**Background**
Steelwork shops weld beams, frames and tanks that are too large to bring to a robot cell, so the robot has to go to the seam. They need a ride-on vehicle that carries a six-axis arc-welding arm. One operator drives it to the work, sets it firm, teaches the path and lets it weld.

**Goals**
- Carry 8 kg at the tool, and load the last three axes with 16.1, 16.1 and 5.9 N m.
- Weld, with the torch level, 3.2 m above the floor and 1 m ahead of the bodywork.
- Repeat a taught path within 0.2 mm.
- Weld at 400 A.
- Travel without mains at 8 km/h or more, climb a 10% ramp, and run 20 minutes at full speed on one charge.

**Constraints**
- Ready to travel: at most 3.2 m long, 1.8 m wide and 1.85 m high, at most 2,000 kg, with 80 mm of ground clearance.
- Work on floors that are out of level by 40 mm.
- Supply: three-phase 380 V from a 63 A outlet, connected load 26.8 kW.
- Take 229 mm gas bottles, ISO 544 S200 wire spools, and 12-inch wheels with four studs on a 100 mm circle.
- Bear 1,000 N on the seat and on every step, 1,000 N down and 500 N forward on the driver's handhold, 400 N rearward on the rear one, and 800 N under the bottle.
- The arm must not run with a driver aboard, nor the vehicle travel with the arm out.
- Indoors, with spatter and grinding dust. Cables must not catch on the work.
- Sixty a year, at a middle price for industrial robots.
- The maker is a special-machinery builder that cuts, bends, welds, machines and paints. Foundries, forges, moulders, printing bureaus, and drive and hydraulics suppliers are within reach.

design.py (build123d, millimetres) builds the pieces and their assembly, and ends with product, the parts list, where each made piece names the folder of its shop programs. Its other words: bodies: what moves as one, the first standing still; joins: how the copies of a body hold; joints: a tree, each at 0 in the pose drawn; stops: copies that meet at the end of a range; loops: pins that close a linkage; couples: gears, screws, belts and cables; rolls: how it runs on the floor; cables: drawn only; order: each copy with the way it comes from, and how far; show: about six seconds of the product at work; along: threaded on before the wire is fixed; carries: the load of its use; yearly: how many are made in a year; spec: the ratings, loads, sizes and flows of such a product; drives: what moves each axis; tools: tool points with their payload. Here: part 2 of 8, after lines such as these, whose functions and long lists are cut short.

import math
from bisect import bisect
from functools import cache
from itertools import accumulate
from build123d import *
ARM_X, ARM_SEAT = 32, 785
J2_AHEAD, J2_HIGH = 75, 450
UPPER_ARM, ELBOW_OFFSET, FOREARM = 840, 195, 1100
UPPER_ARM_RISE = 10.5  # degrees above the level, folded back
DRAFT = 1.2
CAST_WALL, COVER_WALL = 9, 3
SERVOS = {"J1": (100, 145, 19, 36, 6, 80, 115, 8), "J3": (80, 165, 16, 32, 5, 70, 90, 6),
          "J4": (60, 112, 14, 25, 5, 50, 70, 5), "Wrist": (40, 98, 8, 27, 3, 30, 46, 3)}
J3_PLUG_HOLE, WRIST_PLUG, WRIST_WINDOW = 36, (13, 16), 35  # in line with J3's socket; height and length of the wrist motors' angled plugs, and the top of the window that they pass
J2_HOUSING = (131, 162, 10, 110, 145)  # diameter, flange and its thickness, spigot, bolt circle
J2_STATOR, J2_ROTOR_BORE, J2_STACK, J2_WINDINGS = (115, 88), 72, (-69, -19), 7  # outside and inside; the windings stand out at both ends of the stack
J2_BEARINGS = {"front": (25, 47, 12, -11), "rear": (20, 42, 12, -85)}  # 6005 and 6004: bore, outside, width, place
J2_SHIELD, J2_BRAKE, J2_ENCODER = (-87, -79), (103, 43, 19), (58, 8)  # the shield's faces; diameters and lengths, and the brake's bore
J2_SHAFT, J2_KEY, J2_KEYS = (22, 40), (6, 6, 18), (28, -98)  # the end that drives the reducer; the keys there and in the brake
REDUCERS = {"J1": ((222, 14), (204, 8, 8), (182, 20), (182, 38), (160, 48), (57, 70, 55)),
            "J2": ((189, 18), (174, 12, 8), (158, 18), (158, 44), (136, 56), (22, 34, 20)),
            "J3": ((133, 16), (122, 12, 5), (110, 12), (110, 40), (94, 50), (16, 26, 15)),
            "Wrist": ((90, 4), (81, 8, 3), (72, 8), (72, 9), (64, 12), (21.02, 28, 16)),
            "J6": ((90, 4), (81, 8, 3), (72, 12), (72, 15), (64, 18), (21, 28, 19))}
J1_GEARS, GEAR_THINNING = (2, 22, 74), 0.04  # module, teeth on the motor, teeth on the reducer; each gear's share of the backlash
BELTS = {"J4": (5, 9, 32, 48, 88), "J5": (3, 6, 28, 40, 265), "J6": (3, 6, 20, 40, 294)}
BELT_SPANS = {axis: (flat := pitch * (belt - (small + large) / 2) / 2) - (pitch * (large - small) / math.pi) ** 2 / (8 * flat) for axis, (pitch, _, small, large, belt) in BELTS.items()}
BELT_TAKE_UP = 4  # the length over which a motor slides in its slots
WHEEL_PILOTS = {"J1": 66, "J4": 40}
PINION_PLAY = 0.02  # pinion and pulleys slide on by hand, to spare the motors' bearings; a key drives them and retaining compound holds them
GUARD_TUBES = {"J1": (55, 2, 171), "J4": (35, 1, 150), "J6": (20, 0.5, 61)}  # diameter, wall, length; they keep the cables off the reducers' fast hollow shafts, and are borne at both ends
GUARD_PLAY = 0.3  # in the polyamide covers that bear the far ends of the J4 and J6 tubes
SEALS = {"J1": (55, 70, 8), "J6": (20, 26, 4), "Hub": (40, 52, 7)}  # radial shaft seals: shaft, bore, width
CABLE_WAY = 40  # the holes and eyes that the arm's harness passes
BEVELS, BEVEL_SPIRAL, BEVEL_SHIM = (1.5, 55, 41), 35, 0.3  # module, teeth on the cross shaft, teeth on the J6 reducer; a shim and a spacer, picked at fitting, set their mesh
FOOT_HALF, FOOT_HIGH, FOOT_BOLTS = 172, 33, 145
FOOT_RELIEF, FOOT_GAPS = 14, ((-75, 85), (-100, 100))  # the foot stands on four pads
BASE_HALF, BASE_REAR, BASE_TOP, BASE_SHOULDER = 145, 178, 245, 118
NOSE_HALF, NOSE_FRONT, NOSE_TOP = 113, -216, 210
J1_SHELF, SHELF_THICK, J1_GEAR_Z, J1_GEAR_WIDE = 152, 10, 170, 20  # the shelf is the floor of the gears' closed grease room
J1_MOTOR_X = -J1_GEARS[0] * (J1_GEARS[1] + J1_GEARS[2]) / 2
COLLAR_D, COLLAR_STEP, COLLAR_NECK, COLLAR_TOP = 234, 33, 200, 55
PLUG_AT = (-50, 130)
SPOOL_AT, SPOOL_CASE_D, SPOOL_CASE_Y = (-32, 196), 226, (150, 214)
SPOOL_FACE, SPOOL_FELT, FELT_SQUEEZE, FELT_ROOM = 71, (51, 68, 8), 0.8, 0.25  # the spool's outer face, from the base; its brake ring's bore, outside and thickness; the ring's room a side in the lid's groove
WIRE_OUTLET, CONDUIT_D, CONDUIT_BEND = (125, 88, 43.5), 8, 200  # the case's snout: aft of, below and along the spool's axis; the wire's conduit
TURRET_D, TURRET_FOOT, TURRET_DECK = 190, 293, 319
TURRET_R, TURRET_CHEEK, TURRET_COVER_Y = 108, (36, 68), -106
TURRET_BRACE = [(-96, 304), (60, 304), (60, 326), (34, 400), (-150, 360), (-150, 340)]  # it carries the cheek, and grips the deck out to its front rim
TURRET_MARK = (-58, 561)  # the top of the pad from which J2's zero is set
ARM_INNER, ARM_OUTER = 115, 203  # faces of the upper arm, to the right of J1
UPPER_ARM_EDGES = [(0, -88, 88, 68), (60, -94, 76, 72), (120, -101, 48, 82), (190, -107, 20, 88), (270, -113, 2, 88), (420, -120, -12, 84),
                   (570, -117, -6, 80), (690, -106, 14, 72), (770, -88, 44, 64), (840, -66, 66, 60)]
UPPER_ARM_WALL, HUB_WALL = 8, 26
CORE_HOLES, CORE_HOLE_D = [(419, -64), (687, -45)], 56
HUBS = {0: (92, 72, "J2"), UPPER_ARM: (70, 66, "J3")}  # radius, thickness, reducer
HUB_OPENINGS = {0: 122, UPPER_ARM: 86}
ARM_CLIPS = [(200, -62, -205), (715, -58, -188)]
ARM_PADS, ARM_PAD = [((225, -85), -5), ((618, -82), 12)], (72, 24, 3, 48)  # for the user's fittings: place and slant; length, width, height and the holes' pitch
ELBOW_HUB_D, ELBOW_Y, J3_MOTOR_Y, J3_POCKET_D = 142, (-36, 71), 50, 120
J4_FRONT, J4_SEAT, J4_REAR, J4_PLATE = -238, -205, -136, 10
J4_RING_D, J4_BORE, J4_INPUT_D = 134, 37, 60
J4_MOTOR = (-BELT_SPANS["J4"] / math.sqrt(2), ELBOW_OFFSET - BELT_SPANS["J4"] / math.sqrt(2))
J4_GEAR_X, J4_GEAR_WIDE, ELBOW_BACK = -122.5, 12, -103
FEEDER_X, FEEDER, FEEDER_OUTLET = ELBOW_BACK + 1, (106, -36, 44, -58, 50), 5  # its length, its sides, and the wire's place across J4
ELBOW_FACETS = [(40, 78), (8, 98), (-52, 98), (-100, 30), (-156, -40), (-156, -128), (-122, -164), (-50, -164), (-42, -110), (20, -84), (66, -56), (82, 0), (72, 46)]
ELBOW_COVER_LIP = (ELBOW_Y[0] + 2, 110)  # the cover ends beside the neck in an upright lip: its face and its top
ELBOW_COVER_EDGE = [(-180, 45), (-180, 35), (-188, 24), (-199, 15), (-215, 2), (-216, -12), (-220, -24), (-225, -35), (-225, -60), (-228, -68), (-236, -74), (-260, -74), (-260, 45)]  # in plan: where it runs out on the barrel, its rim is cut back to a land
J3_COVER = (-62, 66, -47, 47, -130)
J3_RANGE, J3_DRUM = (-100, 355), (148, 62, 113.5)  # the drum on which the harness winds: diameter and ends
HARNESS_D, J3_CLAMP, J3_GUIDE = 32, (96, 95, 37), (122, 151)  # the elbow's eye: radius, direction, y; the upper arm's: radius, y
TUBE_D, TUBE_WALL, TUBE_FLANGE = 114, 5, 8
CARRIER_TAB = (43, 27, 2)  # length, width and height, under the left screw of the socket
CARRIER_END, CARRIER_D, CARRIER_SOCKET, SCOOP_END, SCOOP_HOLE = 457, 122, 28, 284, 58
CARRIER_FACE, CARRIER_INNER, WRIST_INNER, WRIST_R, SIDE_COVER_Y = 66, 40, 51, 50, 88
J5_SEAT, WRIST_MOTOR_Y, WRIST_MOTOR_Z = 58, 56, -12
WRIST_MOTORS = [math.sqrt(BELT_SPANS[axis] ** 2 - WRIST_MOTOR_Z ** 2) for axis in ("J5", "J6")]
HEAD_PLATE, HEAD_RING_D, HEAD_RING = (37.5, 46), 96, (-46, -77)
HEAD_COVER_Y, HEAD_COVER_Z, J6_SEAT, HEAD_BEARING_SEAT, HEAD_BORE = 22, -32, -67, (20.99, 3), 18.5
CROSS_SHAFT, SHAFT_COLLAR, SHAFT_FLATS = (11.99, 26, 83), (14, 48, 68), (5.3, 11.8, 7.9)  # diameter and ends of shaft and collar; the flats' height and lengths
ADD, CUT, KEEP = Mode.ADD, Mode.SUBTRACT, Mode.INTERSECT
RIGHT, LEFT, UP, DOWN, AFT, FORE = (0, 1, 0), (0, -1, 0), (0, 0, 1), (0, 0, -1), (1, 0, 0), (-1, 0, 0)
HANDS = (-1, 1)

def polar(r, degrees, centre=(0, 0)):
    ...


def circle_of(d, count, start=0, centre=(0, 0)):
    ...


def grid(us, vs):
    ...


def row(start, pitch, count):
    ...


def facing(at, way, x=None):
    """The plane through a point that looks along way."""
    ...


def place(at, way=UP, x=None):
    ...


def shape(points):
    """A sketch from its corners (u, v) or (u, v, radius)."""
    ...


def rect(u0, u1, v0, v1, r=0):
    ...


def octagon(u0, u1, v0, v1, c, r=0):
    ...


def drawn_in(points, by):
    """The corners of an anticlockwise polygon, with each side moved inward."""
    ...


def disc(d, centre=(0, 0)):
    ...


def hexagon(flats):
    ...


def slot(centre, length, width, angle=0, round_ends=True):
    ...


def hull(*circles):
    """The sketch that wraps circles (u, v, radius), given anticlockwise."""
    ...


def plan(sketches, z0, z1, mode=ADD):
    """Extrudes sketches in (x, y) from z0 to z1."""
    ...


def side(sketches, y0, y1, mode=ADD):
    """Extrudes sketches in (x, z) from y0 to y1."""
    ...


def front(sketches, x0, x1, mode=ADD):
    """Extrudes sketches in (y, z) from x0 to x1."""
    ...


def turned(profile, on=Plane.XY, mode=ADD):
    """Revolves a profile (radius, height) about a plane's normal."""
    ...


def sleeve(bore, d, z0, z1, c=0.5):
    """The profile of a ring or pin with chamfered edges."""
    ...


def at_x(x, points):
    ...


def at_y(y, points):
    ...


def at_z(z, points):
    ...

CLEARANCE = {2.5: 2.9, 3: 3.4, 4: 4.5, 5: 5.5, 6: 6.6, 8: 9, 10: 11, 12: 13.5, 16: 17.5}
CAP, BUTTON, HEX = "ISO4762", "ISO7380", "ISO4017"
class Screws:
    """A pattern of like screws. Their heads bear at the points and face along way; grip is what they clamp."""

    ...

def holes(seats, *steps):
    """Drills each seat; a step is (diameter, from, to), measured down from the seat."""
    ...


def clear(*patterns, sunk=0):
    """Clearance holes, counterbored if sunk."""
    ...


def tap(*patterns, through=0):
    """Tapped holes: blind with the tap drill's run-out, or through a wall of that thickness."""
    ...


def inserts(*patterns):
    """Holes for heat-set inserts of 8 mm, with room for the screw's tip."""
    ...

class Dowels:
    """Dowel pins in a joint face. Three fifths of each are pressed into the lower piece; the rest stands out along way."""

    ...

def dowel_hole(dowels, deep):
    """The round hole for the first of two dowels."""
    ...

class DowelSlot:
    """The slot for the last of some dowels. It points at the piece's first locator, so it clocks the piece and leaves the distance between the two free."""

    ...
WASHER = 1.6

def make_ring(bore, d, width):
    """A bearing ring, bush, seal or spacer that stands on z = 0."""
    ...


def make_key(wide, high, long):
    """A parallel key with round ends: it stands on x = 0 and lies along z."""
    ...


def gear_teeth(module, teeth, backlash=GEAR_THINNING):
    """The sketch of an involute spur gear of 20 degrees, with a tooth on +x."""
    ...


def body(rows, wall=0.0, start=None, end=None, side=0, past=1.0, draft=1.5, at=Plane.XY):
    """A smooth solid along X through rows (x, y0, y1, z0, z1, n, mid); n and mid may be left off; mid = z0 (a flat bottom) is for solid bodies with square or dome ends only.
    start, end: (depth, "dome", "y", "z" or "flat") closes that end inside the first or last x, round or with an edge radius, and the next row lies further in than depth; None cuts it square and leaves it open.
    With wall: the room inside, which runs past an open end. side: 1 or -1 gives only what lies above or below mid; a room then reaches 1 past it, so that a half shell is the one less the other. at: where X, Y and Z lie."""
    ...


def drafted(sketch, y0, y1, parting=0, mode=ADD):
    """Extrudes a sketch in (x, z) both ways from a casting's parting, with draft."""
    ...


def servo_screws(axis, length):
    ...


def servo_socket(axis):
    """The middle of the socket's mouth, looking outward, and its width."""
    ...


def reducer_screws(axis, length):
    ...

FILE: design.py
@cache
def make_guard_tube(axis):
    d, wall, length = GUARD_TUBES[axis]
    with BuildPart() as part:
        turned(sleeve(d - 2 * wall, d, -length, 0, 0.3 * wall))
    return part.part


def shaft_hole(d=CROSS_SHAFT[0], flat=SHAFT_FLATS[0]):
    """The bore that takes a flatted shaft: an end of the cross shaft, or a wrist reducer's input."""
    return disc(d + PINION_PLAY) & rect(-d, flat + 0.01, -d, d)


def pulley_tip(axis, driven):
    """An HTD pulley's teeth end under the belt's pitch line."""
    pitch, _, *teeth, _ = BELTS[axis]
    return teeth[driven] * pitch / math.pi - {3: 0.76, 5: 1.14}[pitch]


@cache
def make_pulley(axis, driven, bore, key=0, screws=None, flat=0):
    """Its belt runs from z = 0 upward."""
    pitch, wide, *teeth, _ = BELTS[axis]
    tip, play, flange = pulley_tip(axis, driven), pitch / 10, pitch / 5
    with BuildPart() as part:
        plan(disc(tip), -play, wide + play)
        plan([disc(0.63 * pitch, p) for p in circle_of(tip - pitch / 6, teeth[driven])], -play, wide + play, CUT)
        plan(disc(tip + 4), -play - flange, -play)
        plan(disc(tip + 4), wide + play, wide + play + flange)
        plan(shaft_hole(bore, flat) if flat else disc(bore), -2, wide + 2, CUT)
        if key:
            plan(rect(0, bore / 2 + 0.4 * key + 0.2, -key / 2, key / 2), -2, wide + 2, CUT)
        if screws:
            clear(screws)
    return part.part


def make_motor_pulley(axis):
    _, _, shaft, _, key, *_ = SERVOS.get(axis, SERVOS["Wrist"])
    return make_pulley(axis, False, shaft + PINION_PLAY, key)


@cache
def make_belt(axis):
    """From the driven pulley along +x to the motor's. Its teeth are not drawn"""
    pitch, wide, *_ = BELTS[axis]
    loop = lambda grow: hull((0, 0, pulley_tip(axis, True) / 2 + grow), (BELT_SPANS[axis], 0, pulley_tip(axis, False) / 2 + grow))
    with BuildPart() as part:
        plan(loop(0.4 * pitch), 0, wide)
        plan(loop(0), 0, wide, CUT)
    return part.part


@cache
def make_bevel_gear(teeth, mate, hand, bore, hub_d, hub_from, hub_to):
    """A spiral bevel gear of that hand, whose apex is the origin and whose body lies toward +z."""
    module, face = BEVELS[0], 0.88
    r, h = module * teeth / 2, module * mate / 2
    cone = math.hypot(r, h)
    spot = lambda out, across, share=1: Vector(r + out * h / cone, across, h - out * r / cone) * share
    flank = [(-1.6 * module, 1.2 * module), (0.9 * module, 0.36 * module)]
    twist = lambda share: hand * math.degrees(math.tan(math.radians(BEVEL_SPIRAL)) * math.log(2 * share / (1 + face)) * cone / r)
    tooth = lambda share: Rot(0, 0, twist(share)) * Wire.make_polygon([spot(out, way * half, share) for way in HANDS for out, half in flank[::way]])
    root, toe = spot(-1.25 * module, 0), spot(-1.25 * module, 0, face)
    with BuildPart() as part:
        turned([(bore / 2, hub_from), (hub_d / 2, hub_from), (hub_d / 2, toe.Z + 2), (toe.X - 3, toe.Z + 2), (toe.X, toe.Z), (root.X, root.Z), (root.X - 2, root.Z + 1.5), (hub_d / 2, root.Z + 1.5), (hub_d / 2, hub_to), (bore / 2, hub_to)])
        one = Solid.make_loft([tooth(0.985), tooth((1 + face) / 2), tooth(face + 0.015)])
        add([Rot(0, 0, a) * one for a in row(0, 360 / teeth, teeth)], clean=False)
    return part.part


# ================================================================ Frames and screws of the arm
ARM = Pos(ARM_X, 0, ARM_SEAT)
SHOULDER = ARM * place((-J2_AHEAD, 0, J2_HIGH), LEFT) * Rot(0, 0, UPPER_ARM_RISE)
ELBOW = Pos((SHOULDER * Pos(UPPER_ARM, 0, 0)).position)
WRIST = ELBOW * Pos(-FOREARM, 0, ELBOW_OFFSET)
J2_AT = (-J2_AHEAD, J2_HIGH)

J1_REDUCER, J1_MOTOR = Pos(0, 0, BASE_TOP), Pos(J1_MOTOR_X, 0, J1_SHELF)
J2_REDUCER, J2_MOTOR = (place((-J2_AHEAD, y, J2_HIGH), RIGHT) for y in TURRET_CHEEK[::-1])
J3_REDUCER, J3_MOTOR = place((0, ELBOW_Y[1], 0), RIGHT), place((0, J3_MOTOR_Y, 0), RIGHT)
J4_REDUCER, J4_SERVO = place((J4_SEAT, 0, ELBOW_OFFSET), FORE), place((J4_REAR, *J4_MOTOR), AFT) * Rot(0, 0, 45)
J5_REDUCER, J6_REDUCER = place((0, J5_SEAT, 0), LEFT), place((0, 0, J6_SEAT), DOWN)
RING_BEVEL = Rot(180, 0, 90 + 270 / BEVELS[2])
WRIST_SERVOS = [place((x, WRIST_MOTOR_Y, WRIST_MOTOR_Z), RIGHT) for x in WRIST_MOTORS]

HUB_CIRCLES = {"J2": circle_of(102, 16), "J3": circle_of(68, 12)}  # a dowel, then screws, which grip with 2,800 and 890 N m
OUTPUT_SCREWS = {"J1": Screws(CAP, 12, 45, 26, UP, at_z(74, [polar(65, a) for a in (22.5, 157.5, 202.5, 247.5, 292.5, 337.5)])),
                 "J2": Screws(CAP, 10, 35, 17, UP, at_z(73, HUB_CIRCLES["J2"][1:])), "J3": Screws(CAP, 8, 35, 20, UP, at_z(70, HUB_CIRCLES["J3"][1:])),
                 **{axis: Screws(CAP, 3, 10, 5, UP, at_z(REDUCERS[axis][4][1] + 5, circle_of(40, 6))) for axis in ("Wrist", "J6")}}
OUTPUT_DOWELS = {axis: Dowels(8, 20, UP, at_z(REDUCERS[axis][4][1], points)) for axis, points in (("J1", circle_of(130, 2)), ("J2", HUB_CIRCLES["J2"][:1]), ("J3", HUB_CIRCLES["J3"][:1]))}
BASE_DOWELS, MOUNT_DOWEL = Dowels(10, 30, UP, [(-115, -160, 0), (120, 160, 0)]), Dowels(4, 10, UP, [(34.5, 0, 0)])
BASE_SLOT, TURRET_SLOT = DowelSlot(BASE_DOWELS), DowelSlot(OUTPUT_DOWELS["J1"].moved(J1_REDUCER))
BASE_BOLTS = Screws(CAP, 16, 50, 27, UP, at_z(27, grid((-FOOT_BOLTS, FOOT_BOLTS), (-FOOT_BOLTS, FOOT_BOLTS))))
J1_CASE_SCREWS = reducer_screws("J1", 30).moved(J1_REDUCER)
J1_WHEEL_SCREWS = Screws(CAP, 6, 30, J1_GEAR_WIDE, DOWN, at_z(J1_GEAR_Z, circle_of(82, 6)))
J1_MOTOR_SCREWS = servo_screws("J1", 20).moved(J1_MOTOR)
J2_CASE_SCREWS, J2_MOTOR_SCREWS = reducer_screws("J2", 30).moved(J2_REDUCER), Screws(CAP, 8, 20, J2_HOUSING[2], DOWN, at_z(-J2_HOUSING[2], circle_of(J2_HOUSING[4], 4, 45))).moved(J2_MOTOR)
J2_SHIELD_SCREWS = Screws(CAP, 4, 16, J2_SHIELD[1] - J2_SHIELD[0], DOWN, at_z(J2_SHIELD[0], circle_of((J2_HOUSING[0] + J2_STATOR[0]) / 2, 6)))
J2_BRAKE_END = J2_SHIELD[0] - J2_BRAKE[1]
J2_BRAKE_SCREWS = Screws(CAP, 5, 50, J2_BRAKE[1], DOWN, at_z(J2_BRAKE_END, circle_of(90, 3, 30)))
J2_ENCODER_SCREWS = Screws(CAP, 3, 8, 3, DOWN, at_z(J2_BRAKE_END - 3, circle_of(J2_ENCODER[0] + 8, 2)))
J3_CASE_SCREWS, J3_MOTOR_SCREWS = reducer_screws("J3", 25).moved(J3_REDUCER), servo_screws("J3", 16).moved(J3_MOTOR)
J4_CASE_SCREWS = Screws(CAP, 6, 20, 10, AFT, at_x(J4_SEAT + 10, circle_of(104, 8, 22.5, (0, ELBOW_OFFSET))))
J4_WHEEL_SCREWS = Screws(CAP, 4, 20, J4_GEAR_WIDE, AFT, at_x(J4_GEAR_X + J4_GEAR_WIDE, circle_of(50, 6, 0, (0, ELBOW_OFFSET))))
J4_PLATE_SCREWS = Screws(CAP, 6, 16, 4, AFT, at_x(J4_REAR + 4, circle_of(146, 4, 0, (0, ELBOW_OFFSET))))
J4_MOTOR_SCREWS = Screws(BUTTON, 5, 25, J4_PLATE + SERVOS["J4"][0] // 10, UP, at_z(J4_PLATE, circle_of(SERVOS["J4"][6], 4, 45))).moved(J4_SERVO)
FEEDER_POSTS = [(y, ELBOW_OFFSET + z) for y, z in ((-22, 62), (26, 62), (14, -70))]
FEEDER_POST, FEEDER_FOOT = (12, FEEDER_X - J4_REAR - J4_PLATE), 8  # the spacers' diameter and length
FEEDER_SCREWS = Screws(CAP, 6, 40, FEEDER_FOOT + FEEDER_POST[1], AFT, at_x(FEEDER_X + FEEDER_FOOT, FEEDER_POSTS))
TUBE_SCREWS = Screws(CAP, 4, 14, TUBE_FLANGE, FORE, at_x(J4_SEAT - 45 - TUBE_FLANGE, circle_of(124, 16, 11.25, (0, ELBOW_OFFSET))))
ELBOW_COVER_SCREWS = Screws(CAP, 5, 35, 25, AFT, at_x(J4_REAR + 25, [(y, ELBOW_OFFSET + z) for y, z in ((-42, 90), (-107, 8), (-58, -155))]))
J3_COVER_SCREWS = Screws(CAP, 4, 12, 4, LEFT, at_y(ELBOW_Y[0] - 4, [polar(65, a) for a in (65, 115, 245, 295)]))
TURRET_COVER_SCREWS = Screws(CAP, 5, 35, 26, RIGHT, at_y(TURRET_CHEEK[1] - 6, [(32, 505), (-174, 372), (32, 394)]))
CARRIER_SCREWS = [Screws(BUTTON, 5, 10 + tab, 4 + tab, (0, *polar(1, a)), [(CARRIER_END - 14, *polar(CARRIER_D / 2 + tab, a))]) for a, tab in ((90, 0), (180, CARRIER_TAB[2]), (270, 0))]
J5_CASE_SCREWS, J6_CASE_SCREWS = reducer_screws("Wrist", 10).moved(J5_REDUCER), reducer_screws("J6", 10).moved(J6_REDUCER)
HEAD_SCREWS, FLANGE_SCREWS = OUTPUT_SCREWS["Wrist"].moved(J5_REDUCER), OUTPUT_SCREWS["J6"].moved(J6_REDUCER)
WRIST_MOTOR_SCREWS = servo_screws("Wrist", 8)
MOTOR_PLATE_SCREWS = Screws(BUTTON, 4, 10, 4, UP, at_z(4, grid((-12, 12), (-53, 27))))
SIDE_COVER_SCREWS = Screws(CAP, 4, 16, 8, RIGHT, at_y(CARRIER_FACE + 8, [*grid((70, 125), (-41, 41)), *grid((160, 290), (-45, 45)), (432, 22)]))
HEAD_COVER_SCREWS = Screws(CAP, 3, 20, 14, UP, at_z(HEAD_COVER_Z, [polar(43, a) for a in (200, 270, 340)]))
HEAD_CORNER_SCREWS = Screws(CAP, 3, 20, HEAD_PLATE[0] - HEAD_COVER_Y, LEFT, at_y(HEAD_COVER_Y, [(hand * 36, 36) for hand in HANDS]))
MOUNT_SCREWS = Screws(CAP, 4, 60, 52, UP, at_z(52, circle_of(69, 4, 45)))
TOOL = Pos(0, 0, J6_SEAT - REDUCERS["J6"][4][1]) * Rot(180, 0, 0)
PLUG = Pos(BASE_REAR, 0, PLUG_AT[1]) * Rot(0, 0, -DRAFT) * place((0, PLUG_AT[0], 0), AFT)
PLUG_SCREWS = Screws(CAP, 4, 12, 4, UP, at_z(4, grid((-26, 26), (-26, 26))))
CELL_HOLE, NECK_CABLE_HOLE, NECK_CABLE_D, J3_CABLE_HOLE = (65, 128), (-190, 90), 25, (-88, 0)
GREASE_WALL = Pos(BASE_REAR, 0, J1_GEAR_Z) * Rot(0, 0, DRAFT)
GREASE_NIPPLE, GREASE_VENT = (Screws(BUTTON, 6, 10, 0, AFT, [(0, y, z)]).moved(GREASE_WALL) for y, z in ((30, 3), (62, J1_GEAR_WIDE / 2)))  # the vent sets how deep the gears dip
BASE_LOCATORS = [facing((x, y, FOOT_HIGH + 1), UP) for x, y in grid((-55, 65), (-160, 160))]
ELBOW_LOCATORS = [facing((x, ELBOW_Y[1], z), RIGHT) for x, z in ((-215, 62), (-160, 84), (-110, -12))]
NECK_THREADS = Screws(CAP, 5, 10, 0, LEFT, at_y(ELBOW_Y[0] + 4, [(-122, 12), (-122, -6), (-96, -2), (-96, -20)]))  # for the user's fittings
HUB_LOCATORS, HUB_CENTRE_D = [facing((x + hand * 12, 0, -ARM_INNER), UP) for x, hand in grid(HUBS, HANDS)], 40
CELL_BOX_SCREWS = Screws(CAP, 4, 12, 4, LEFT, at_y(-BASE_HALF - 4, [(18, 128), (112, 128)]))
SPOOL_CASE_SCREWS = Screws(BUTTON, 6, 20, 9 + WASHER, RIGHT, at_y(BASE_HALF + 9 + WASHER, [(SPOOL_AT[0] + dx, SPOOL_AT[1] - 62) for dx in (-40, 40)]))
CAP_SCREWS = {x: Screws(BUTTON, 4, 10, 3, DOWN, at_z(-ARM_INNER - thick - 1, circle_of(HUB_OPENINGS[x] + 12, 3, 0, (x, 0)))) for x, (_, thick, _) in HUBS.items()}


# ================================================================ Base
def base_shell(inset, low):
    """The base's body and nose, inset for the room inside them."""
    half, rear, nose = BASE_HALF - inset, BASE_REAR - inset, NOSE_HALF - inset
    with BuildPart() as barrel:
        drafted(rect(-140 + inset, rear, low, BASE_TOP + 20), -half, half)
        plan(shape([(-137 + inset, -nose, 8), (-105 + inset / 2, -half, 12), (123 - inset / 2, -half, 12), (rear + 1, 55 - half, 12), (rear + 1, half - 55, 12), (123 - inset / 2, half, 12), (-105 + inset / 2, half, 12), (-137 + inset, nose, 8)]), low, 300, KEEP)
        turned([(0, low), (230, low), (230, 176 - inset), (152 - inset / 2, 204 - inset), (BASE_SHOULDER - inset, BASE_TOP - inset), (0, BASE_TOP - inset)], mode=KEEP)
    with BuildPart() as part:
        drafted(shape([(-60, low), (-174 + inset, low), (-174 + inset, 40), (-197 + inset, 60 + inset / 2, 6), (NOSE_FRONT + inset, NOSE_TOP - inset, 8), (-60, NOSE_TOP - inset)]), -nose, nose)
        add(barrel.part)
    return part.part


@cache
def base_outside():
    with BuildPart() as part:
        drafted(rect(-FOOT_HALF - 8, BASE_REAR + 3, -5.2, FOOT_HIGH), -FOOT_HALF, FOOT_HALF)
        plan(octagon(-FOOT_HALF - 9, BASE_REAR + 4, -FOOT_HALF, FOOT_HALF, 18), -9, FOOT_HIGH + 1, KEEP)
        add(base_shell(0, 20))
        for hand in HANDS:
            add(Solid.extrude_taper(Plane.XZ.offset(-hand * (FOOT_HALF + 1)) * rect(*FOOT_GAPS[0], -9, FOOT_RELIEF), Vector(0, hand * (BASE_HALF - CAST_WALL - FOOT_HALF - 1), 0), DRAFT), mode=CUT)
    return part.part


@cache
def base_room():
    with BuildPart() as part:
        add(base_shell(CAST_WALL, -45))
        plan(rect(-230, 230, -150, 150) - disc(SEALS["J1"][1] - 7), J1_SHELF, J1_SHELF + SHELF_THICK, CUT)
        turned(sleeve(176, 260, BASE_TOP - 26, BASE_TOP, 0), mode=CUT)
    return part.part

@cache
def make_base():
    with BuildPart() as part:
        add(base_outside())
        add(base_room(), mode=CUT)
        side(rect(-230, 230, 0, BASE_TOP), -FOOT_HALF - 1, FOOT_HALF + 1, KEEP)
        plan(disc(REDUCERS["J1"][2][0]), BASE_TOP - 27, BASE_TOP, CUT)
        plan([disc(SERVOS["J1"][5], (J1_MOTOR_X, 0)), disc(SEALS["J1"][1])], J1_SHELF, J1_SHELF + SHELF_THICK, CUT)
        front(rect(*FOOT_GAPS[1], -1, FOOT_RELIEF), -230, 230, CUT)
        dowel_hole(BASE_DOWELS, FOOT_HIGH + 1)
        BASE_SLOT.cut(FOOT_HIGH + 1)
        clear(BASE_BOLTS, sunk=8)
        holes(BASE_LOCATORS, (9, 0, 45))
        tap(J1_CASE_SCREWS, through=30)
        tap(J1_MOTOR_SCREWS, through=SHELF_THICK)
        tap(CELL_BOX_SCREWS, SPOOL_CASE_SCREWS, through=CAST_WALL)
        tap(PLUG_SCREWS.moved(PLUG), GREASE_NIPPLE, GREASE_VENT, through=CAST_WALL + 1)
        holes([Plane(PLUG)], (CABLE_WAY, -1, CAST_WALL + 2))
        side(disc(13, CELL_HOLE), -BASE_HALF - 1, CAST_WALL + 1 - BASE_HALF, CUT)
    return part.part


@cache
def make_grease_nipple():
    """DIN 71412 A, M6 x 1."""
    with BuildPart() as part:
        turned([(0.8, -5.5), (3, -5.5), (3, 0), (2.4, 3), (2.4, 6), (3.25, 7.5), (2.2, 10), (0.8, 10)])
        plan(hexagon(7) - disc(1.6), 0, 3)
    return part.part


@cache
def make_collar():
    flange, thick = REDUCERS["J1"][0]
    with BuildPart() as part:
        turned([(flange / 2 + 0.5, 0), (COLLAR_D / 2, 0), (COLLAR_D / 2, COLLAR_STEP - 2), (COLLAR_D / 2 - 2, COLLAR_STEP), (COLLAR_NECK / 2, COLLAR_STEP), (COLLAR_NECK / 2, COLLAR_TOP - 1), (COLLAR_NECK / 2 - 1, COLLAR_TOP),
                (TURRET_D / 2 + 1, COLLAR_TOP), (TURRET_D / 2 + 1, thick + 11), (flange / 2 + 0.1, thick + 11), (flange / 2 + 0.1, 0.5)])
    return part.part


@cache
def make_spur_gear(module, teeth, wide, bore, key=0, screws=None):
    with BuildPart() as part:
        plan(gear_teeth(module, teeth), 0, wide)
        turned([(0, 0), (bore / 2 + 0.5, 0), (bore / 2, 0.5), (bore / 2, wide - 0.5), (bore / 2 + 0.5, wide), (0, wide)], mode=CUT)
        if key:
            plan(rect(0, bore / 2 + 0.4 * key + 0.2, -key / 2, key / 2), 0, wide, CUT)
        if screws:
            clear(screws)
    return part.part


J1_WHEEL = Pos(0, 0, J1_GEAR_Z)
J4_BELT = place((J4_GEAR_X + (J4_GEAR_WIDE - BELTS["J4"][1]) / 2, 0, ELBOW_OFFSET), AFT) * Rot(0, 0, 225)


@cache
def make_j1_pinion():
    return make_spur_gear(J1_GEARS[0], J1_GEARS[1], J1_GEAR_WIDE, SERVOS["J1"][2] + PINION_PLAY, SERVOS["J1"][4])


@cache
def make_j1_wheel():
    return make_spur_gear(J1_GEARS[0], J1_GEARS[2], J1_GEAR_WIDE, WHEEL_PILOTS["J1"], screws=J1_WHEEL_SCREWS.seen_from(J1_WHEEL * Rot(0, 0, 180 / J1_GEARS[2])))


def make_j4_pulley():
    return make_pulley("J4", True, WHEEL_PILOTS["J4"], screws=J4_WHEEL_SCREWS.seen_from(J4_BELT))


@cache
def make_arm_plug():
    with BuildPart() as part:
        plan(rect(-33, 33, -33, 33, 5), 0, 4)
        plan(rect(-21, 21, -22, 22, 5), 4, 80)
        plan(disc(32), 80, 102)
        clear(PLUG_SCREWS)
    return part.part


@cache
def make_cell_box():
    with BuildPart() as part:
        side(rect(8, 122, 93, 163, 8), -BASE_HALF - 4, -BASE_HALF)
        side(octagon(26, 104, 93, 163, 8), -BASE_HALF - 20, -BASE_HALF - 4)
        clear(CELL_BOX_SCREWS)
    return part.part


SPOOL = place((SPOOL_AT[0], BASE_HALF, SPOOL_AT[1]), RIGHT)


@cache
def make_spool_case():
    """The wire runs off the spool at a tangent, into the funnel of a snout that grips the conduit."""
    r, deep, (end, below, along) = SPOOL_CASE_D / 2, SPOOL_CASE_Y[1] - BASE_HALF, WIRE_OUTLET
    snout = facing((0, below, along), AFT)
    with BuildPart() as part:
        turned([(0, 40), (15, 40), (15, 88), (9, end), (0, end)], snout)
        plan(disc(2 * r - 4), 0, deep, CUT)
        turned([(0, 0), (r - 4, 0), (r, 4), (r, deep), (r - 4, deep), (r - 4, 9), (34, 9), (34, 16), (25, 16), (25, deep + 3), (0, deep + 3)])
        turned([(0, 40), (11, 40), (11, 60), (2, end - 28), (2, end - 22), (CONDUIT_D / 2, end - 22), (CONDUIT_D / 2, end), (0, end)], snout, CUT)
        clear(SPOOL_CASE_SCREWS.seen_from(SPOOL))
        inserts(SPOOL_LID_SCREW)
    return part.part


SPOOL_LID_SCREW = Screws(CAP, 5, 12, 4, UP, [(0, 0, SPOOL_CASE_Y[1] - BASE_HALF + 7)])
FELT_Z = (SPOOL_FACE - FELT_SQUEEZE, SPOOL_FACE - FELT_SQUEEZE + SPOOL_FELT[2])


@cache
def make_spool_lid():
    """It seats on the spindle; a groove inside it takes the brake ring."""
    r, deep = SPOOL_CASE_D / 2, SPOOL_CASE_Y[1] - BASE_HALF
    with BuildPart() as part:
        turned([(0, deep + 3), (r - 4, deep + 3), (r - 4, deep), (r, deep), (r, deep + 5), (r - 6, deep + 8), (60, deep + 16), (20, deep + 16), (18, deep + 7), (0, deep + 7)])
        turned(sleeve(SPOOL_FELT[0] - 2 * FELT_ROOM, SPOOL_FELT[1] + 2 * FELT_ROOM, *FELT_Z, 0), mode=CUT)
        clear(SPOOL_LID_SCREW)
    return part.part


@cache
def make_spool():
    """ISO 544 spool S200: 200 x 55, bore 50.5."""
    with BuildPart() as part:
        turned([(25.25, 16), (100, 16), (100, 21), (94, 21), (94, 66), (100, 66), (100, SPOOL_FACE), (25.25, SPOOL_FACE)])
    return part.part


@cache
def make_spool_brake():
    """Soft felt, which the lid presses lightly on the spool, so that it stops with the feeder."""
    with BuildPart() as part:
        turned(sleeve(*SPOOL_FELT[:2], *FELT_Z, 0))
    return part.part


# ================================================================ Turret
def turret_outline(inset=0):
    x, z, r = -J2_AHEAD, J2_HIGH, TURRET_R - inset
    return shape([(x - r, TURRET_DECK + 18 + inset, 24 - inset), (x + 62, TURRET_DECK + 18 + inset, 20), (x + r + 8, z - 64, 20), (x + r + 8, z + r - 4, 44 - inset), (x - r, z + r, r - 3)])


@cache
def turret_outside():
    with BuildPart() as part:
        turned([(0, TURRET_FOOT), (TURRET_D / 2, TURRET_FOOT), (TURRET_D / 2, TURRET_DECK - 3), (TURRET_D / 2 - 3, TURRET_DECK), (0, TURRET_DECK)])
        front(shape([(TURRET_CHEEK[0], TURRET_DECK), (100, TURRET_DECK - 2), (100, TURRET_DECK + 1)]), -100, 100, CUT)
        drafted(shape([(70, 306), (98, 308), (112, 324), (134, 324), (134, 346), (92, 346), (70, 322)]), -22, 22)
        add(Solid.extrude_taper(Plane.XZ.offset(-TURRET_CHEEK[0]) * turret_outline(), Vector(0, TURRET_CHEEK[1] - TURRET_CHEEK[0], 0), DRAFT))
        add(Solid.extrude_taper(Plane.XZ.offset(-TURRET_CHEEK[0]) * shape(TURRET_BRACE), Vector(0, TURRET_CHEEK[1] - TURRET_CHEEK[0] - 1, 0), DRAFT))
        add(Solid.extrude_taper(Plane.XZ.offset(-TURRET_CHEEK[0]) * slot((TURRET_MARK[0], TURRET_MARK[1] - 6), 12, 10, 90, False), Vector(0, 20, 0), DRAFT))
    return part.part


@cache
def make_turret():
    with BuildPart() as part:
        add(turret_outside())
        plan(disc(GUARD_TUBES["J1"][0] + 0.1), TURRET_FOOT, TURRET_DECK + 2, CUT)
        side(disc(J2_HOUSING[3], J2_AT), *TURRET_CHEEK, CUT)
        side(disc(REDUCERS["J2"][2][0], J2_AT), TURRET_CHEEK[1] - REDUCERS["J2"][2][1] - 0.5, TURRET_CHEEK[1], CUT)
        clear(OUTPUT_SCREWS["J1"].moved(J1_REDUCER))
        tap(J2_CASE_SCREWS)
        tap(J2_MOTOR_SCREWS, through=14)
        clear(TURRET_COVER_SCREWS, sunk=7)
        side(disc(CABLE_WAY, TURRET_CABLE_HOLE), TURRET_CHEEK[0] - 1, TURRET_CHEEK[1] + 1, CUT)
        dowel_hole(OUTPUT_DOWELS["J1"].moved(J1_REDUCER), TURRET_DECK - TURRET_FOOT + 0.5)
        TURRET_SLOT.cut(TURRET_DECK - TURRET_FOOT + 0.5)
    return part.part


TURRET_CABLE_HOLE = (7, 350)


@cache
def make_turret_cover():
    with BuildPart() as room:
        side(turret_outline(COVER_WALL), TURRET_COVER_Y + COVER_WALL, TURRET_CHEEK[0])
        fillet(room.faces().sort_by(Axis.Y)[0].edges(), 15)
    with BuildPart() as part:
        side(turret_outline(), TURRET_COVER_Y, TURRET_CHEEK[0])
        fillet(part.faces().sort_by(Axis.Y)[0].edges(), 18)
        add(room.part, mode=CUT)
        side([disc(15, (s.origin.X, s.origin.Z)) for s in TURRET_COVER_SCREWS.seats], TURRET_CHEEK[0] - 18, TURRET_CHEEK[0])
        plan(rect(-32, 40, -32, TURRET_CHEEK[0]), TURRET_DECK, TURRET_DECK + 53, CUT)
        inserts(TURRET_COVER_SCREWS)
    return part.part


J2_LEAD_HOLE, J2_LEAD_Z = 14, J2_STACK[0] - 1  # the stator's leads leave the housing downward


@cache
def make_j2_housing():
    """The stator is bonded against its shoulder; the front bearing seats on the lip of its spigot."""
    (d, flange, thick, spigot, _), (_, bearing, wide, wall), bore, end = J2_HOUSING, J2_BEARINGS["front"], J2_STATOR[0] / 2 + 0.02, J2_SHIELD[1]
    with BuildPart() as part:
        turned([(bore + 0.5, end), (d / 2, end), (d / 2, -thick), (flange / 2, -thick), (flange / 2, 0), (spigot / 2 - 0.04, 0), (spigot / 2 - 0.04, 2.5), (spigot / 2 - 0.5, 3), (bearing / 2 - 3, 3), (bearing / 2 - 3, wall + wide),
                (bearing / 2, wall + wide), (bearing / 2, wall + 0.5), (bearing / 2 + 0.5, wall), (bore - 2.5, wall), (bore - 2.5, J2_STACK[1]), (bore, J2_STACK[1]), (bore, end + 0.5)])
        side(disc(J2_LEAD_HOLE, (0, J2_LEAD_Z)), bore - 3, d, CUT)
        clear(J2_MOTOR_SCREWS.seen_from(J2_MOTOR))
        tap(J2_SHIELD_SCREWS)
    return part.part


@cache
def make_j2_shield():
    """It holds the rear bearing, with 0.2 of end play, and carries the brake."""
    (back, face), (_, bearing, wide, low), r, spigot = J2_SHIELD, J2_BEARINGS["rear"], J2_HOUSING[0] / 2, J2_STATOR[0] / 2
    with BuildPart() as part:
        turned([(bearing / 2 - 3, back), (r - 0.5, back), (r, back + 0.5), (r, face), (spigot, face), (spigot, face + 1.5), (spigot - 0.5, face + 2), (bearing / 2 + 6, face + 2), (bearing / 2 + 6, low + wide),
                (bearing / 2 + 0.5, low + wide), (bearing / 2, low + wide - 0.5), (bearing / 2, low - 0.2), (bearing / 2 - 3, low - 0.2)])
        clear(J2_SHIELD_SCREWS)
        tap(J2_BRAKE_SCREWS, through=face + 2 - back)
    return part.part


J2_KEY_PLACES = [Pos(d / 2 - 3.6, 0, z) for d, z in zip((J2_SHAFT[0], J2_BRAKE[2]), J2_KEYS)]


@cache
def make_j2_shaft():
    """The rotor is bonded on its drum, between the two bearings; one key drives the reducer, the other the brake."""
    (nose, out), (low, high), drum, tail, end = J2_SHAFT, J2_STACK, J2_ROTOR_BORE / 2 - 0.02, J2_BRAKE[2] / 2, J2_BRAKE_END - 3
    (first, _, wide, inner), (second, _, _, outer) = J2_BEARINGS.values()
    first, second = first / 2 + 0.005, second / 2 + 0.005
    with BuildPart() as part:
        turned([(0, end), (tail - 0.5, end), (tail, end + 0.5), (tail, outer), (second, outer), (second, outer + wide), (second + 3, outer + wide), (second + 3, low), (drum - 0.5, low), (drum, low + 0.5), (drum, high - 0.5),
                (drum - 0.5, high), (first + 3, high), (first + 3, inner), (first, inner), (first, inner + wide), (nose / 2, inner + wide), (nose / 2, out - 0.5), (nose / 2 - 0.5, out), (0, out)])
        add([at * make_key(*J2_KEY) for at in J2_KEY_PLACES], mode=CUT)
    return part.part


@cache
def make_j2_stator():
    (d, bore), (low, high) = J2_STATOR, J2_STACK
    with BuildPart() as part:
        turned(sleeve(bore, d, low, high, 0))
        turned(sleeve(bore + 3, d - 6, low - J2_WINDINGS, high + J2_WINDINGS, 1.5))
    return part.part


@cache
def make_j2_rotor():
    with BuildPart() as part:
        turned(sleeve(J2_ROTOR_BORE, J2_STATOR[1] - 1.2, *J2_STACK, 0.3))
    return part.part


J2_DISC = (J2_SHIELD[0] - 9, J2_SHIELD[0] - 2)


@cache
def make_j2_brake():
    d, _, bore = J2_BRAKE
    with BuildPart() as part:
        turned(sleeve(bore + 1, d, J2_BRAKE_END, J2_SHIELD[0], 0.5))
        plan(disc(78), J2_DISC[0] - 0.2, J2_DISC[1] + 0.2, CUT)
        plan(disc(35), J2_KEYS[1] - 11, J2_SHIELD[0], CUT)
        clear(J2_BRAKE_SCREWS)
        tap(J2_ENCODER_SCREWS)
    return part.part


@cache
def make_j2_brake_disc():
    bore, key = J2_BRAKE[2], J2_KEY[0]
    with BuildPart() as part:
        plan(disc(77), *J2_DISC)
        plan(disc(34), J2_KEYS[1] - 10.8, J2_DISC[1])
        plan([disc(bore + PINION_PLAY), rect(0, bore / 2 + 0.4 * key + 0.2, -key / 2, key / 2)], J2_BRAKE_END, J2_SHIELD[0], CUT)
    return part.part


@cache
def make_j2_encoder():
    """It reads a magnet on the shaft's end, which is not drawn"""
    d, high = J2_ENCODER
    with BuildPart() as part:
        turned(sleeve(0, d, J2_BRAKE_END - high, J2_BRAKE_END, 1))
        plan(slot((0, 0), d + 16, 10), J2_BRAKE_END - 3, J2_BRAKE_END)
        plan(disc(J2_BRAKE[2] + 2), J2_BRAKE_END - 5, J2_BRAKE_END, CUT)
        clear(J2_ENCODER_SCREWS)
    return part.part


def make_j2_bearing(end, outer):
    bore, d, wide, _ = J2_BEARINGS[end]
    return make_ring(bore + 7.1, d, wide) if outer else make_ring(bore, bore + 7, wide)


# ================================================================ Upper arm
UPPER_ARM_PARTING = -ARM_INNER - 34
UPPER_ARM_ROWS = [(x, y0, y1, -ARM_INNER - thick, -ARM_INNER + 8, (4.5, 3.4), UPPER_ARM_PARTING) for x, y0, y1, thick in UPPER_ARM_EDGES]


CLIPS = [Pos(p) * Rot(0, 180, 0) for p in ARM_CLIPS]
CLIP_SCREWS = Screws(CAP, 6, 16, 6 + WASHER, UP, at_z(6 + WASHER, [(-25, 0), (25, 0)]))
CLIP_EYE, CLIP_MOUTH = (-60, 16), 16
PAD_THREADS = Screws(CAP, 6, 10, 0, UP, at_z(ARM_PAD[2] - ARM_INNER, [p for at, slant in ARM_PADS for p in circle_of(ARM_PAD[3], 2, slant, at)]))


def on_hub(patterns, x):
    axis = HUBS[x][2]
    return patterns[axis].moved(SHOULDER.inverse() * (ARM * J2_REDUCER if axis == "J2" else ELBOW * J3_REDUCER))


def hub_screws(x):
    return on_hub(OUTPUT_SCREWS, x)


def hub_slot(x):
    """The reducer's pilot centres the hub, so its dowel lies in a radial slot."""
    dowel = on_hub(OUTPUT_DOWELS, x)
    return DowelSlot(dowel, (x, 0, dowel.seats[0].origin.Z))


@cache
def upper_arm_outside():
    with BuildPart() as part:
        add(body(UPPER_ARM_ROWS))
        for x, (r, thick, _) in HUBS.items():
            turned([(0, -ARM_INNER), (r - 1, -ARM_INNER), (r, UPPER_ARM_PARTING), (r - 5, -ARM_INNER - thick - 3, 12), (0, -ARM_INNER - thick - 3)], Plane((x, 0, 0)))
        for x, y, top in ARM_CLIPS:
            add(Solid.extrude_taper(Plane.XY.offset(top + 9) * slot((x, y), 78, 26), Vector(0, 0, -9), 5))
        plan(rect(-120, 950, -150, 120), -ARM_INNER, 0, CUT)
        for at, slant in ARM_PADS:
            add(Solid.extrude_taper(Plane.XY.offset(-ARM_INNER) * slot(at, *ARM_PAD[:2], slant), Vector(0, 0, ARM_PAD[2]), 15))
        for x in HUBS:
            turned([(0, -ARM_INNER - 13), (HUB_CENTRE_D / 2 + 2, -ARM_INNER - 13), (HUB_CENTRE_D / 2 + 3, -ARM_INNER), (0, -ARM_INNER)], Plane((x, 0, 0)), CUT)
    return part.part


@cache
def upper_arm_room():
    rows = [(x, y0, y1, z0, -ARM_INNER, n, mid) for x, y0, y1, z0, z1, n, mid in UPPER_ARM_ROWS if 60 <= x <= 770]
    with BuildPart() as part:
        add(body(rows, UPPER_ARM_WALL, past=0))
        for x, (r, thick, _) in HUBS.items():
            plan(disc(2 * r + 6, (x, 0)), -ARM_INNER - HUB_WALL, 0, CUT)
            turned([(0, -ARM_INNER - HUB_WALL - 3), (r - 10, -ARM_INNER - HUB_WALL - 3, 4), (r - 10, -ARM_INNER - thick + 12, 8), (HUB_OPENINGS[x] / 2, -ARM_INNER - thick + 12), (HUB_OPENINGS[x] / 2, -ARM_OUTER - 20), (0, -ARM_OUTER - 20)], Plane((x, 0, 0)))
        plan([disc(CORE_HOLE_D - 6, p) for p in CORE_HOLES], -ARM_INNER - 30, -ARM_INNER + 25)
    return part.part


@cache
def make_upper_arm():
    with BuildPart() as part:
        add(upper_arm_outside())
        add(upper_arm_room(), mode=CUT)
        tap(CLIP_SCREWS.moved(*CLIPS), PAD_THREADS, through=16)
        holes(HUB_LOCATORS, (8.5, 0, HUB_WALL + 4))
        plan([disc(CORE_HOLE_D, p) for p in CORE_HOLES], -ARM_INNER - 7, -ARM_INNER, CUT)
        for x, (r, thick, axis) in HUBS.items():
            seat = hub_screws(x).seats[0].origin.Z
            plan(disc(REDUCERS[axis][4][0], (x, 0)), seat + hub_screws(x).grip, -ARM_INNER, CUT)
            turned(sleeve(HUB_CENTRE_D, HUB_OPENINGS[x], -ARM_INNER - HUB_WALL - 4, seat, 0), Plane((x, 0, 0)), CUT)
            plan(disc(HUB_OPENINGS[x] + 24, (x, 0)), -ARM_OUTER - 10, -ARM_INNER - thick + 2, CUT)
            clear(hub_screws(x))
            hub_slot(x).cut(hub_screws(x).grip + 0.5)
            tap(CAP_SCREWS[x], through=12)
    return part.part


@cache
def make_hub_cap(x):
    with BuildPart() as part:
        plan(disc(HUB_OPENINGS[x] + 23), 0, 3)
        plan([disc(CLEARANCE[4], p) for p in circle_of(HUB_OPENINGS[x] + 12, 3)], 0, 3, CUT)
    return part.part


@cache
def make_shoulder_cap():
    return make_hub_cap(0)


@cache
def make_elbow_cap():
    return make_hub_cap(UPPER_ARM)


@cache
def make_harness_clip():
    """Its eye is open away from the arm, so that cables are laid in with their plugs on; a cable tie shuts it."""
    with BuildPart() as part:
        plan(slot((0, 0), 72, 20), 0, 6)
        front(hull((*CLIP_EYE, CABLE_WAY / 2 + 5), (0, 7.5, 5)), -8, 8)
        front([disc(CABLE_WAY, CLIP_EYE), slot(polar(CABLE_WAY / 2, 180, CLIP_EYE), 20, CLIP_MOUTH, 0, False)], -8, 8, CUT)
        clear(CLIP_SCREWS)
    return part.part


GUIDE_ANGLE = J3_CLAMP[1] - sum(J3_RANGE) / 2 - UPPER_ARM_RISE  # the elbow's eye passes the upper arm's in the middle of J3's range
GUIDE_EYE, GUIDE_FOOT = polar(J3_GUIDE[0], GUIDE_ANGLE, (UPPER_ARM, 0)), 6
GUIDE_SCREWS = Screws(BUTTON, 4, 16, 3 + GUIDE_FOOT, DOWN, [s.offset(GUIDE_FOOT).origin for s in CAP_SCREWS[UPPER_ARM].seats])


@cache
def make_harness_guide():
    """Screwed on with the elbow cap, it holds the harness where that turns round the upper arm's end toward the J3 drum."""
    hub, cap, (reach, y) = (UPPER_ARM, 0), CAP_SCREWS[UPPER_ARM].seats[0].origin.Z, J3_GUIDE
    post = polar(HUBS[UPPER_ARM][0] + 13, GUIDE_ANGLE, hub)
    with BuildPart() as part:
        plan(disc(HUB_OPENINGS[UPPER_ARM] + 22, hub), cap - GUIDE_FOOT, cap)
        plan(hull((*polar(25, GUIDE_ANGLE, hub), 20), (*post, 10)), cap - GUIDE_FOOT - 5, cap - 3)
        plan(disc(20, post), cap - 3, 6 - y)
        plan(hull((*post, 10), (*GUIDE_EYE, HARNESS_D / 2 + 8)), -y - 6, 6 - y)
        plan([disc(HARNESS_D + 4, GUIDE_EYE), slot(polar(reach + HARNESS_D / 2, GUIDE_ANGLE, hub), 24, CLIP_MOUTH, GUIDE_ANGLE, False)], -y - 6, 6 - y, CUT)
        clear(GUIDE_SCREWS)
    return part.part


@cache
def make_core_plug():
    with BuildPart() as part:
        plan(disc(CORE_HOLE_D - 0.3), 0, 2)
    return part.part


# ================================================================ Elbow
J4_AXIS = facing((0, 0, ELBOW_OFFSET), AFT)
J3_SOCKET = (J3_MOTOR * servo_socket("J3")[0]).position
J3_DRUM_SCREWS = [Screws(BUTTON, 4, 10, 3.8, at_y(0, [polar(1, a)])[0], at_y(ELBOW_Y[1] - 4.5, [polar(J3_DRUM[0] / 2, a)])) for a in (0, 210, 300)]
NECK = [(-10, -68), (-60, -52), (-205, 22, 24), (-232, 72, 20), (-232, 150), (J4_REAR - 4, 150), (J4_REAR - 4, 92), (-110, 66, 20), (-10, 68)]


def barrel_profile(grow=0):
    return [(0, J4_FRONT - grow), (73 + grow, J4_FRONT - grow), (75 + grow, J4_FRONT + 8), (82 + grow, J4_FRONT + 50), (82 + grow, J4_REAR + grow), (0, J4_REAR + grow)]


@cache
def elbow_outside():
    with BuildPart() as part:
        turned(barrel_profile(), J4_AXIS)
        drafted(shape(NECK), ELBOW_Y[0] + 4, ELBOW_Y[1] - 10)
        turned([(0, ELBOW_Y[0]), (ELBOW_HUB_D / 2, ELBOW_Y[0]), (ELBOW_HUB_D / 2 + 1, 0), (ELBOW_HUB_D / 2 - 1, ELBOW_Y[1]), (0, ELBOW_Y[1])], facing((0, 0, 0), RIGHT))
    return part.part


@cache
def elbow_room():
    """The channel in the neck, which is open toward the front; from it J3's plug is pushed straight onto its socket."""
    with BuildPart() as part:
        drafted(shape([(-30, -100), (-260, 0), (-260, 104), (J4_REAR - 14, 104), (J4_REAR - 14, 88), (-114, 56, 16), (-30, 56)]), ELBOW_Y[0] + 14, ELBOW_Y[1] - 20)
        side(disc(ELBOW_HUB_D - 4), -60, 80, CUT)
        front(disc(J3_PLUG_HOLE, (J3_SOCKET.Y, J3_SOCKET.Z)), -ELBOW_HUB_D / 2 - 4, J3_SOCKET.X)
    return part.part

@cache
def make_elbow():
    with BuildPart() as part:
        add(elbow_outside())
        add(elbow_room(), mode=CUT)
        turned([(0, J4_FRONT), (J4_RING_D / 2, J4_FRONT), (J4_RING_D / 2, J4_SEAT), (36, J4_SEAT), (36, J4_SEAT + 10), (64, J4_SEAT + 10), (64, J4_REAR), (0, J4_REAR)], J4_AXIS, CUT)
        side(disc(J3_POCKET_D), ELBOW_Y[0], J3_MOTOR_Y, CUT)
        side(disc(SERVOS["J3"][5]), J3_MOTOR_Y, ELBOW_Y[1], CUT)
        side(disc(REDUCERS["J3"][2][0]), ELBOW_Y[1] - REDUCERS["J3"][2][1] - 0.5, ELBOW_Y[1], CUT)
        plan(disc(NECK_CABLE_D, J3_CABLE_HOLE), 50, 70, CUT)
        side(disc(NECK_CABLE_D, NECK_CABLE_HOLE), *ELBOW_Y, CUT)
        holes(ELBOW_LOCATORS, (9, 0, 115))
        clear(J4_CASE_SCREWS)
        tap(J3_CASE_SCREWS, J4_PLATE_SCREWS, J3_COVER_SCREWS, *J3_DRUM_SCREWS)
        tap(J3_MOTOR_SCREWS, through=9)
        tap(NECK_THREADS, through=10)
    return part.part


def elbow_facets(inset=0, shrink=0):
    """The outline of the J4 gear case in (y, z), drawn in toward its middle by shrink."""
    outline = shape([(y, ELBOW_OFFSET + z) for y, z in ELBOW_FACETS])
    return Face(outline.outer_wire().offset_2d(-inset - shrink, Kind.INTERSECTION)) if inset + shrink else outline


def j4_slot(centre, d):
    """The motor slides in slots to tighten the belt."""
    return slot(centre, d + BELT_TAKE_UP, d, 45)


J4_SCREW_SLOTS = [j4_slot((s.origin.Y, s.origin.Z), CLEARANCE[5]) for s in J4_MOTOR_SCREWS.seats]


@cache
def make_j4_plate():
    with BuildPart() as part:
        front(elbow_facets(), J4_REAR, J4_REAR + J4_PLATE)
        front([disc(J4_INPUT_D + 10, (0, ELBOW_OFFSET)), j4_slot(J4_MOTOR, SERVOS["J4"][5] + 0.5), *J4_SCREW_SLOTS], J4_REAR, J4_REAR + J4_PLATE, CUT)
        clear(J4_PLATE_SCREWS, sunk=7)
        clear(ELBOW_COVER_SCREWS)
        tap(FEEDER_SCREWS, through=J4_PLATE)
    return part.part


@cache
def make_gear_cover():
    """It shuts the J4 belt in, and its collar bears the guard tube."""
    x0, axis, tube = J4_REAR + J4_PLATE, (0, ELBOW_OFFSET), GUARD_TUBES["J4"][0]
    with BuildPart() as part:
        front(elbow_facets(), x0, ELBOW_BACK)
        chamfer(part.faces().sort_by(Axis.X)[-1].edges(), 4)
        front(hull((*axis, 45), (*J4_MOTOR, 43)), x0, ELBOW_BACK - 2.5, CUT)
        front(disc(tube + 6, axis), ELBOW_BACK - 6.5, ELBOW_BACK)
        front([disc(tube + GUARD_PLAY, axis), *(disc(FEEDER_POST[0] + 0.4, p) for p in FEEDER_POSTS)], x0, ELBOW_BACK, CUT)
        clear(ELBOW_COVER_SCREWS, sunk=9)
    return part.part


@cache
def make_feeder_spacer():
    with BuildPart() as part:
        turned(sleeve(CLEARANCE[6], FEEDER_POST[0], 0, FEEDER_POST[1], 0.3))
    return part.part


@cache
def make_wire_feeder():
    """On J4's axis behind the elbow. Its lid, on top, opens over the rolls; the wrist's motor cables pass through the notch in its side."""
    long, y0, y1, z0, z1 = FEEDER
    x0, x1, z = FEEDER_X, FEEDER_X + long, ELBOW_OFFSET
    with BuildPart() as part:
        side(shape([(x0, z + z0), (x1, z + z0, 10), (x1, z + 20, 10), (x1 - 30, z + z1, 10), (x0, z + z1)]), y0, y1)
        front([slot((y, z + (v - z) * 0.9), 34, 20, 90) for y, v in FEEDER_POSTS], x0, x0 + FEEDER_FOOT)
        front(rect(y0, FEEDER_OUTLET - 9.5, z - 14, z + 14), x0, x0 + 34, CUT)
        side(rect(x0 + 12, x1, z + 17, z + 18), y0, y1, CUT)
        side(rect(x0 + 12, x1 - 3, z + 17, z + 18), y0 + 1, y1 - 1)
        front(disc(18, (FEEDER_OUTLET, z)), x1, x1 + 8)
        clear(FEEDER_SCREWS, sunk=8)
    return part.part


@cache
def make_elbow_cover():
    stations = [(J4_REAR, ELBOW_FACETS[:9] + [(0, -40)]),
                (-182, [(36, 76), (8, 98), (-52, 98), (-100, 30), (-156, -40), (-156, -128), (-122, -164), (-50, -164), (-42, -110), (0, -40)]),
                (-228, [(10, 68), (0, 74), (-40, 70), (-88, 18), (-150, -40), (-156, -128), (-116, -160), (-50, -158), (-42, -110), (0, -40)]),
                (-254, [(10, 30), (0, 36), (-40, 30), (-72, -8), (-132, -52), (-136, -116), (-108, -138), (-50, -136), (-42, -110), (0, -40)])]
    outline = lambda points: shape([(y, ELBOW_OFFSET + z) for y, z in points]).outer_wire()
    lip, top = ELBOW_COVER_LIP
    with BuildPart() as room:
        add(Solid.make_loft([Plane.YZ.offset(x + COVER_WALL * (x == -254)) * outline(drawn_in(points, COVER_WALL + 1)) for x, points in stations], ruled=True))
        front(rect(lip - COVER_WALL, 0, 0, top), -270, J4_REAR, CUT)
    with BuildPart() as part:
        add(Solid.make_loft([Plane.YZ.offset(x) * outline(points) for x, points in stations], ruled=True))
        add(room.part, mode=CUT)
        front([disc(13, (s.origin.Y, s.origin.Z)) for s in ELBOW_COVER_SCREWS.seats], J4_REAR - 16, J4_REAR)
        turned([(0, -270), (69, -270), (69, J4_FRONT - 1), *barrel_profile(0.6)[1:]], J4_AXIS, CUT)
        front(rect(lip, 60, 0, ELBOW_OFFSET), -270, J4_REAR, CUT)
        plan(shape(ELBOW_COVER_EDGE), ELBOW_OFFSET - 12, ELBOW_OFFSET + 100, CUT)
        side(disc(NECK_CABLE_D, NECK_CABLE_HOLE), -52, 0, CUT)
        inserts(ELBOW_COVER_SCREWS)
    return part.part


@cache
def make_j3_cover():
    x0, x1, z0, z1, y = J3_COVER
    with BuildPart() as part:
        side(disc(ELBOW_HUB_D - 2), ELBOW_Y[0] - 4, ELBOW_Y[0])
        side(shape([(x0 + 10, z0, 4), (x1, z0, 12), (x1, z1, 12), (x0, z1, 4)]), y, ELBOW_Y[0])
        chamfer(part.faces().sort_by(Axis.Y)[0].edges(), 2)
        side(rect(x0 + 14, x1 - 6, z0 + COVER_WALL, z1 - COVER_WALL, 4), y + COVER_WALL, ELBOW_Y[0], CUT)
        clear(J3_COVER_SCREWS)
    return part.part


@cache
def make_j3_drum():
    """It covers the reducer's flange and screws with a smooth round for the harness to wind on. Its eye, shut by a cable tie, holds the harness to the elbow."""
    (d, y0, y1), (reach, angle, y), bore, nose = J3_DRUM, J3_CLAMP, ELBOW_HUB_D / 2 - 0.65, REDUCERS["J3"][3][0] / 2 + 2
    eye = polar(reach, angle)
    with BuildPart() as part:
        turned([(bore, y0), (d / 2, y0), (d / 2, y1, 1.5), (nose, y1), (nose, y1 - 2), (bore, y1 - 2)], facing((0, 0, 0), RIGHT))
        side(slot(polar(d / 2 + 1, angle), 28, 5, angle + 90, False), y - 7, y0 + 8)
        side(disc(HARNESS_D + 11, eye), y - 7, y + 7)
        side([disc(HARNESS_D + 2, eye), slot(polar(reach + HARNESS_D / 2, angle), 20, CLIP_MOUTH, angle, False)], y - 7, y + 7, CUT)
        clear(*J3_DRUM_SCREWS)
    return part.part


# ================================================================ Forearm
TUBE_START = J4_SEAT - 45
TUBE_LONG = FOREARM + TUBE_START - 4 - (CARRIER_END - CARRIER_SOCKET)
TUBE_FRAME = place((TUBE_START, 0, ELBOW_OFFSET), FORE)


@cache
def make_tube_flange():
    bore = TUBE_D / 2 - TUBE_WALL
    with BuildPart() as part:
        turned([(45.5, 0), (J4_RING_D / 2 - 0.5, 0), (J4_RING_D / 2, 0.5), (J4_RING_D / 2, TUBE_FLANGE - 0.5), (J4_RING_D / 2 - 0.5, TUBE_FLANGE), (TUBE_D / 2, TUBE_FLANGE), (TUBE_D / 2, 30), (bore - 0.1, 30), (bore - 0.1, 39), (bore - 1, 40), (45.02, 40), (45.02, 0.5)])
        clear(TUBE_SCREWS.seen_from(TUBE_FRAME))
    return part.part


@cache
def make_forearm_tube():
    with BuildPart() as part:
        turned(sleeve(TUBE_D - 2 * TUBE_WALL, TUBE_D, 30, TUBE_LONG + 4, 0))
        tap(*(s.seen_from(WRIST.inverse() * ELBOW * TUBE_FRAME) for s in CARRIER_SCREWS), through=TUBE_WALL + 1)
    return part.part


CARRIER_R = CARRIER_D / 2
SIDE_ARM = [(-WRIST_R, -WRIST_R, WRIST_R - 0.01), (130, -WRIST_R, 100), (200, -57, 100), (CARRIER_END - 14, -57, 44), (CARRIER_END - 14, 57, 44), (200, 57, 100), (130, WRIST_R, 100), (-WRIST_R, WRIST_R, WRIST_R - 0.01)]


def side_arm(inset=0):
    return Face(shape(SIDE_ARM).outer_wire().offset_2d(-inset)) if inset else shape(SIDE_ARM)


@cache
def carrier_outside():
    with BuildPart() as part:
        turned([(0, 190), (CARRIER_R - 3, 190), (CARRIER_R - 0.5, 260), (CARRIER_R - 0.5, CARRIER_END - 30), (CARRIER_R, CARRIER_END - 28), (CARRIER_R, CARRIER_END), (0, CARRIER_END)], facing((0, 0, 0), AFT))
        side(side_arm(), 18, CARRIER_FACE)
        long, wide, high = CARRIER_TAB
        side(shape([(CARRIER_END - long, -wide / 2, 12), (CARRIER_END - 1, -wide / 2), (CARRIER_END - 1, wide / 2), (CARRIER_END - long, wide / 2, 12)]), -CARRIER_R - high, 4 - CARRIER_R)
    return part.part
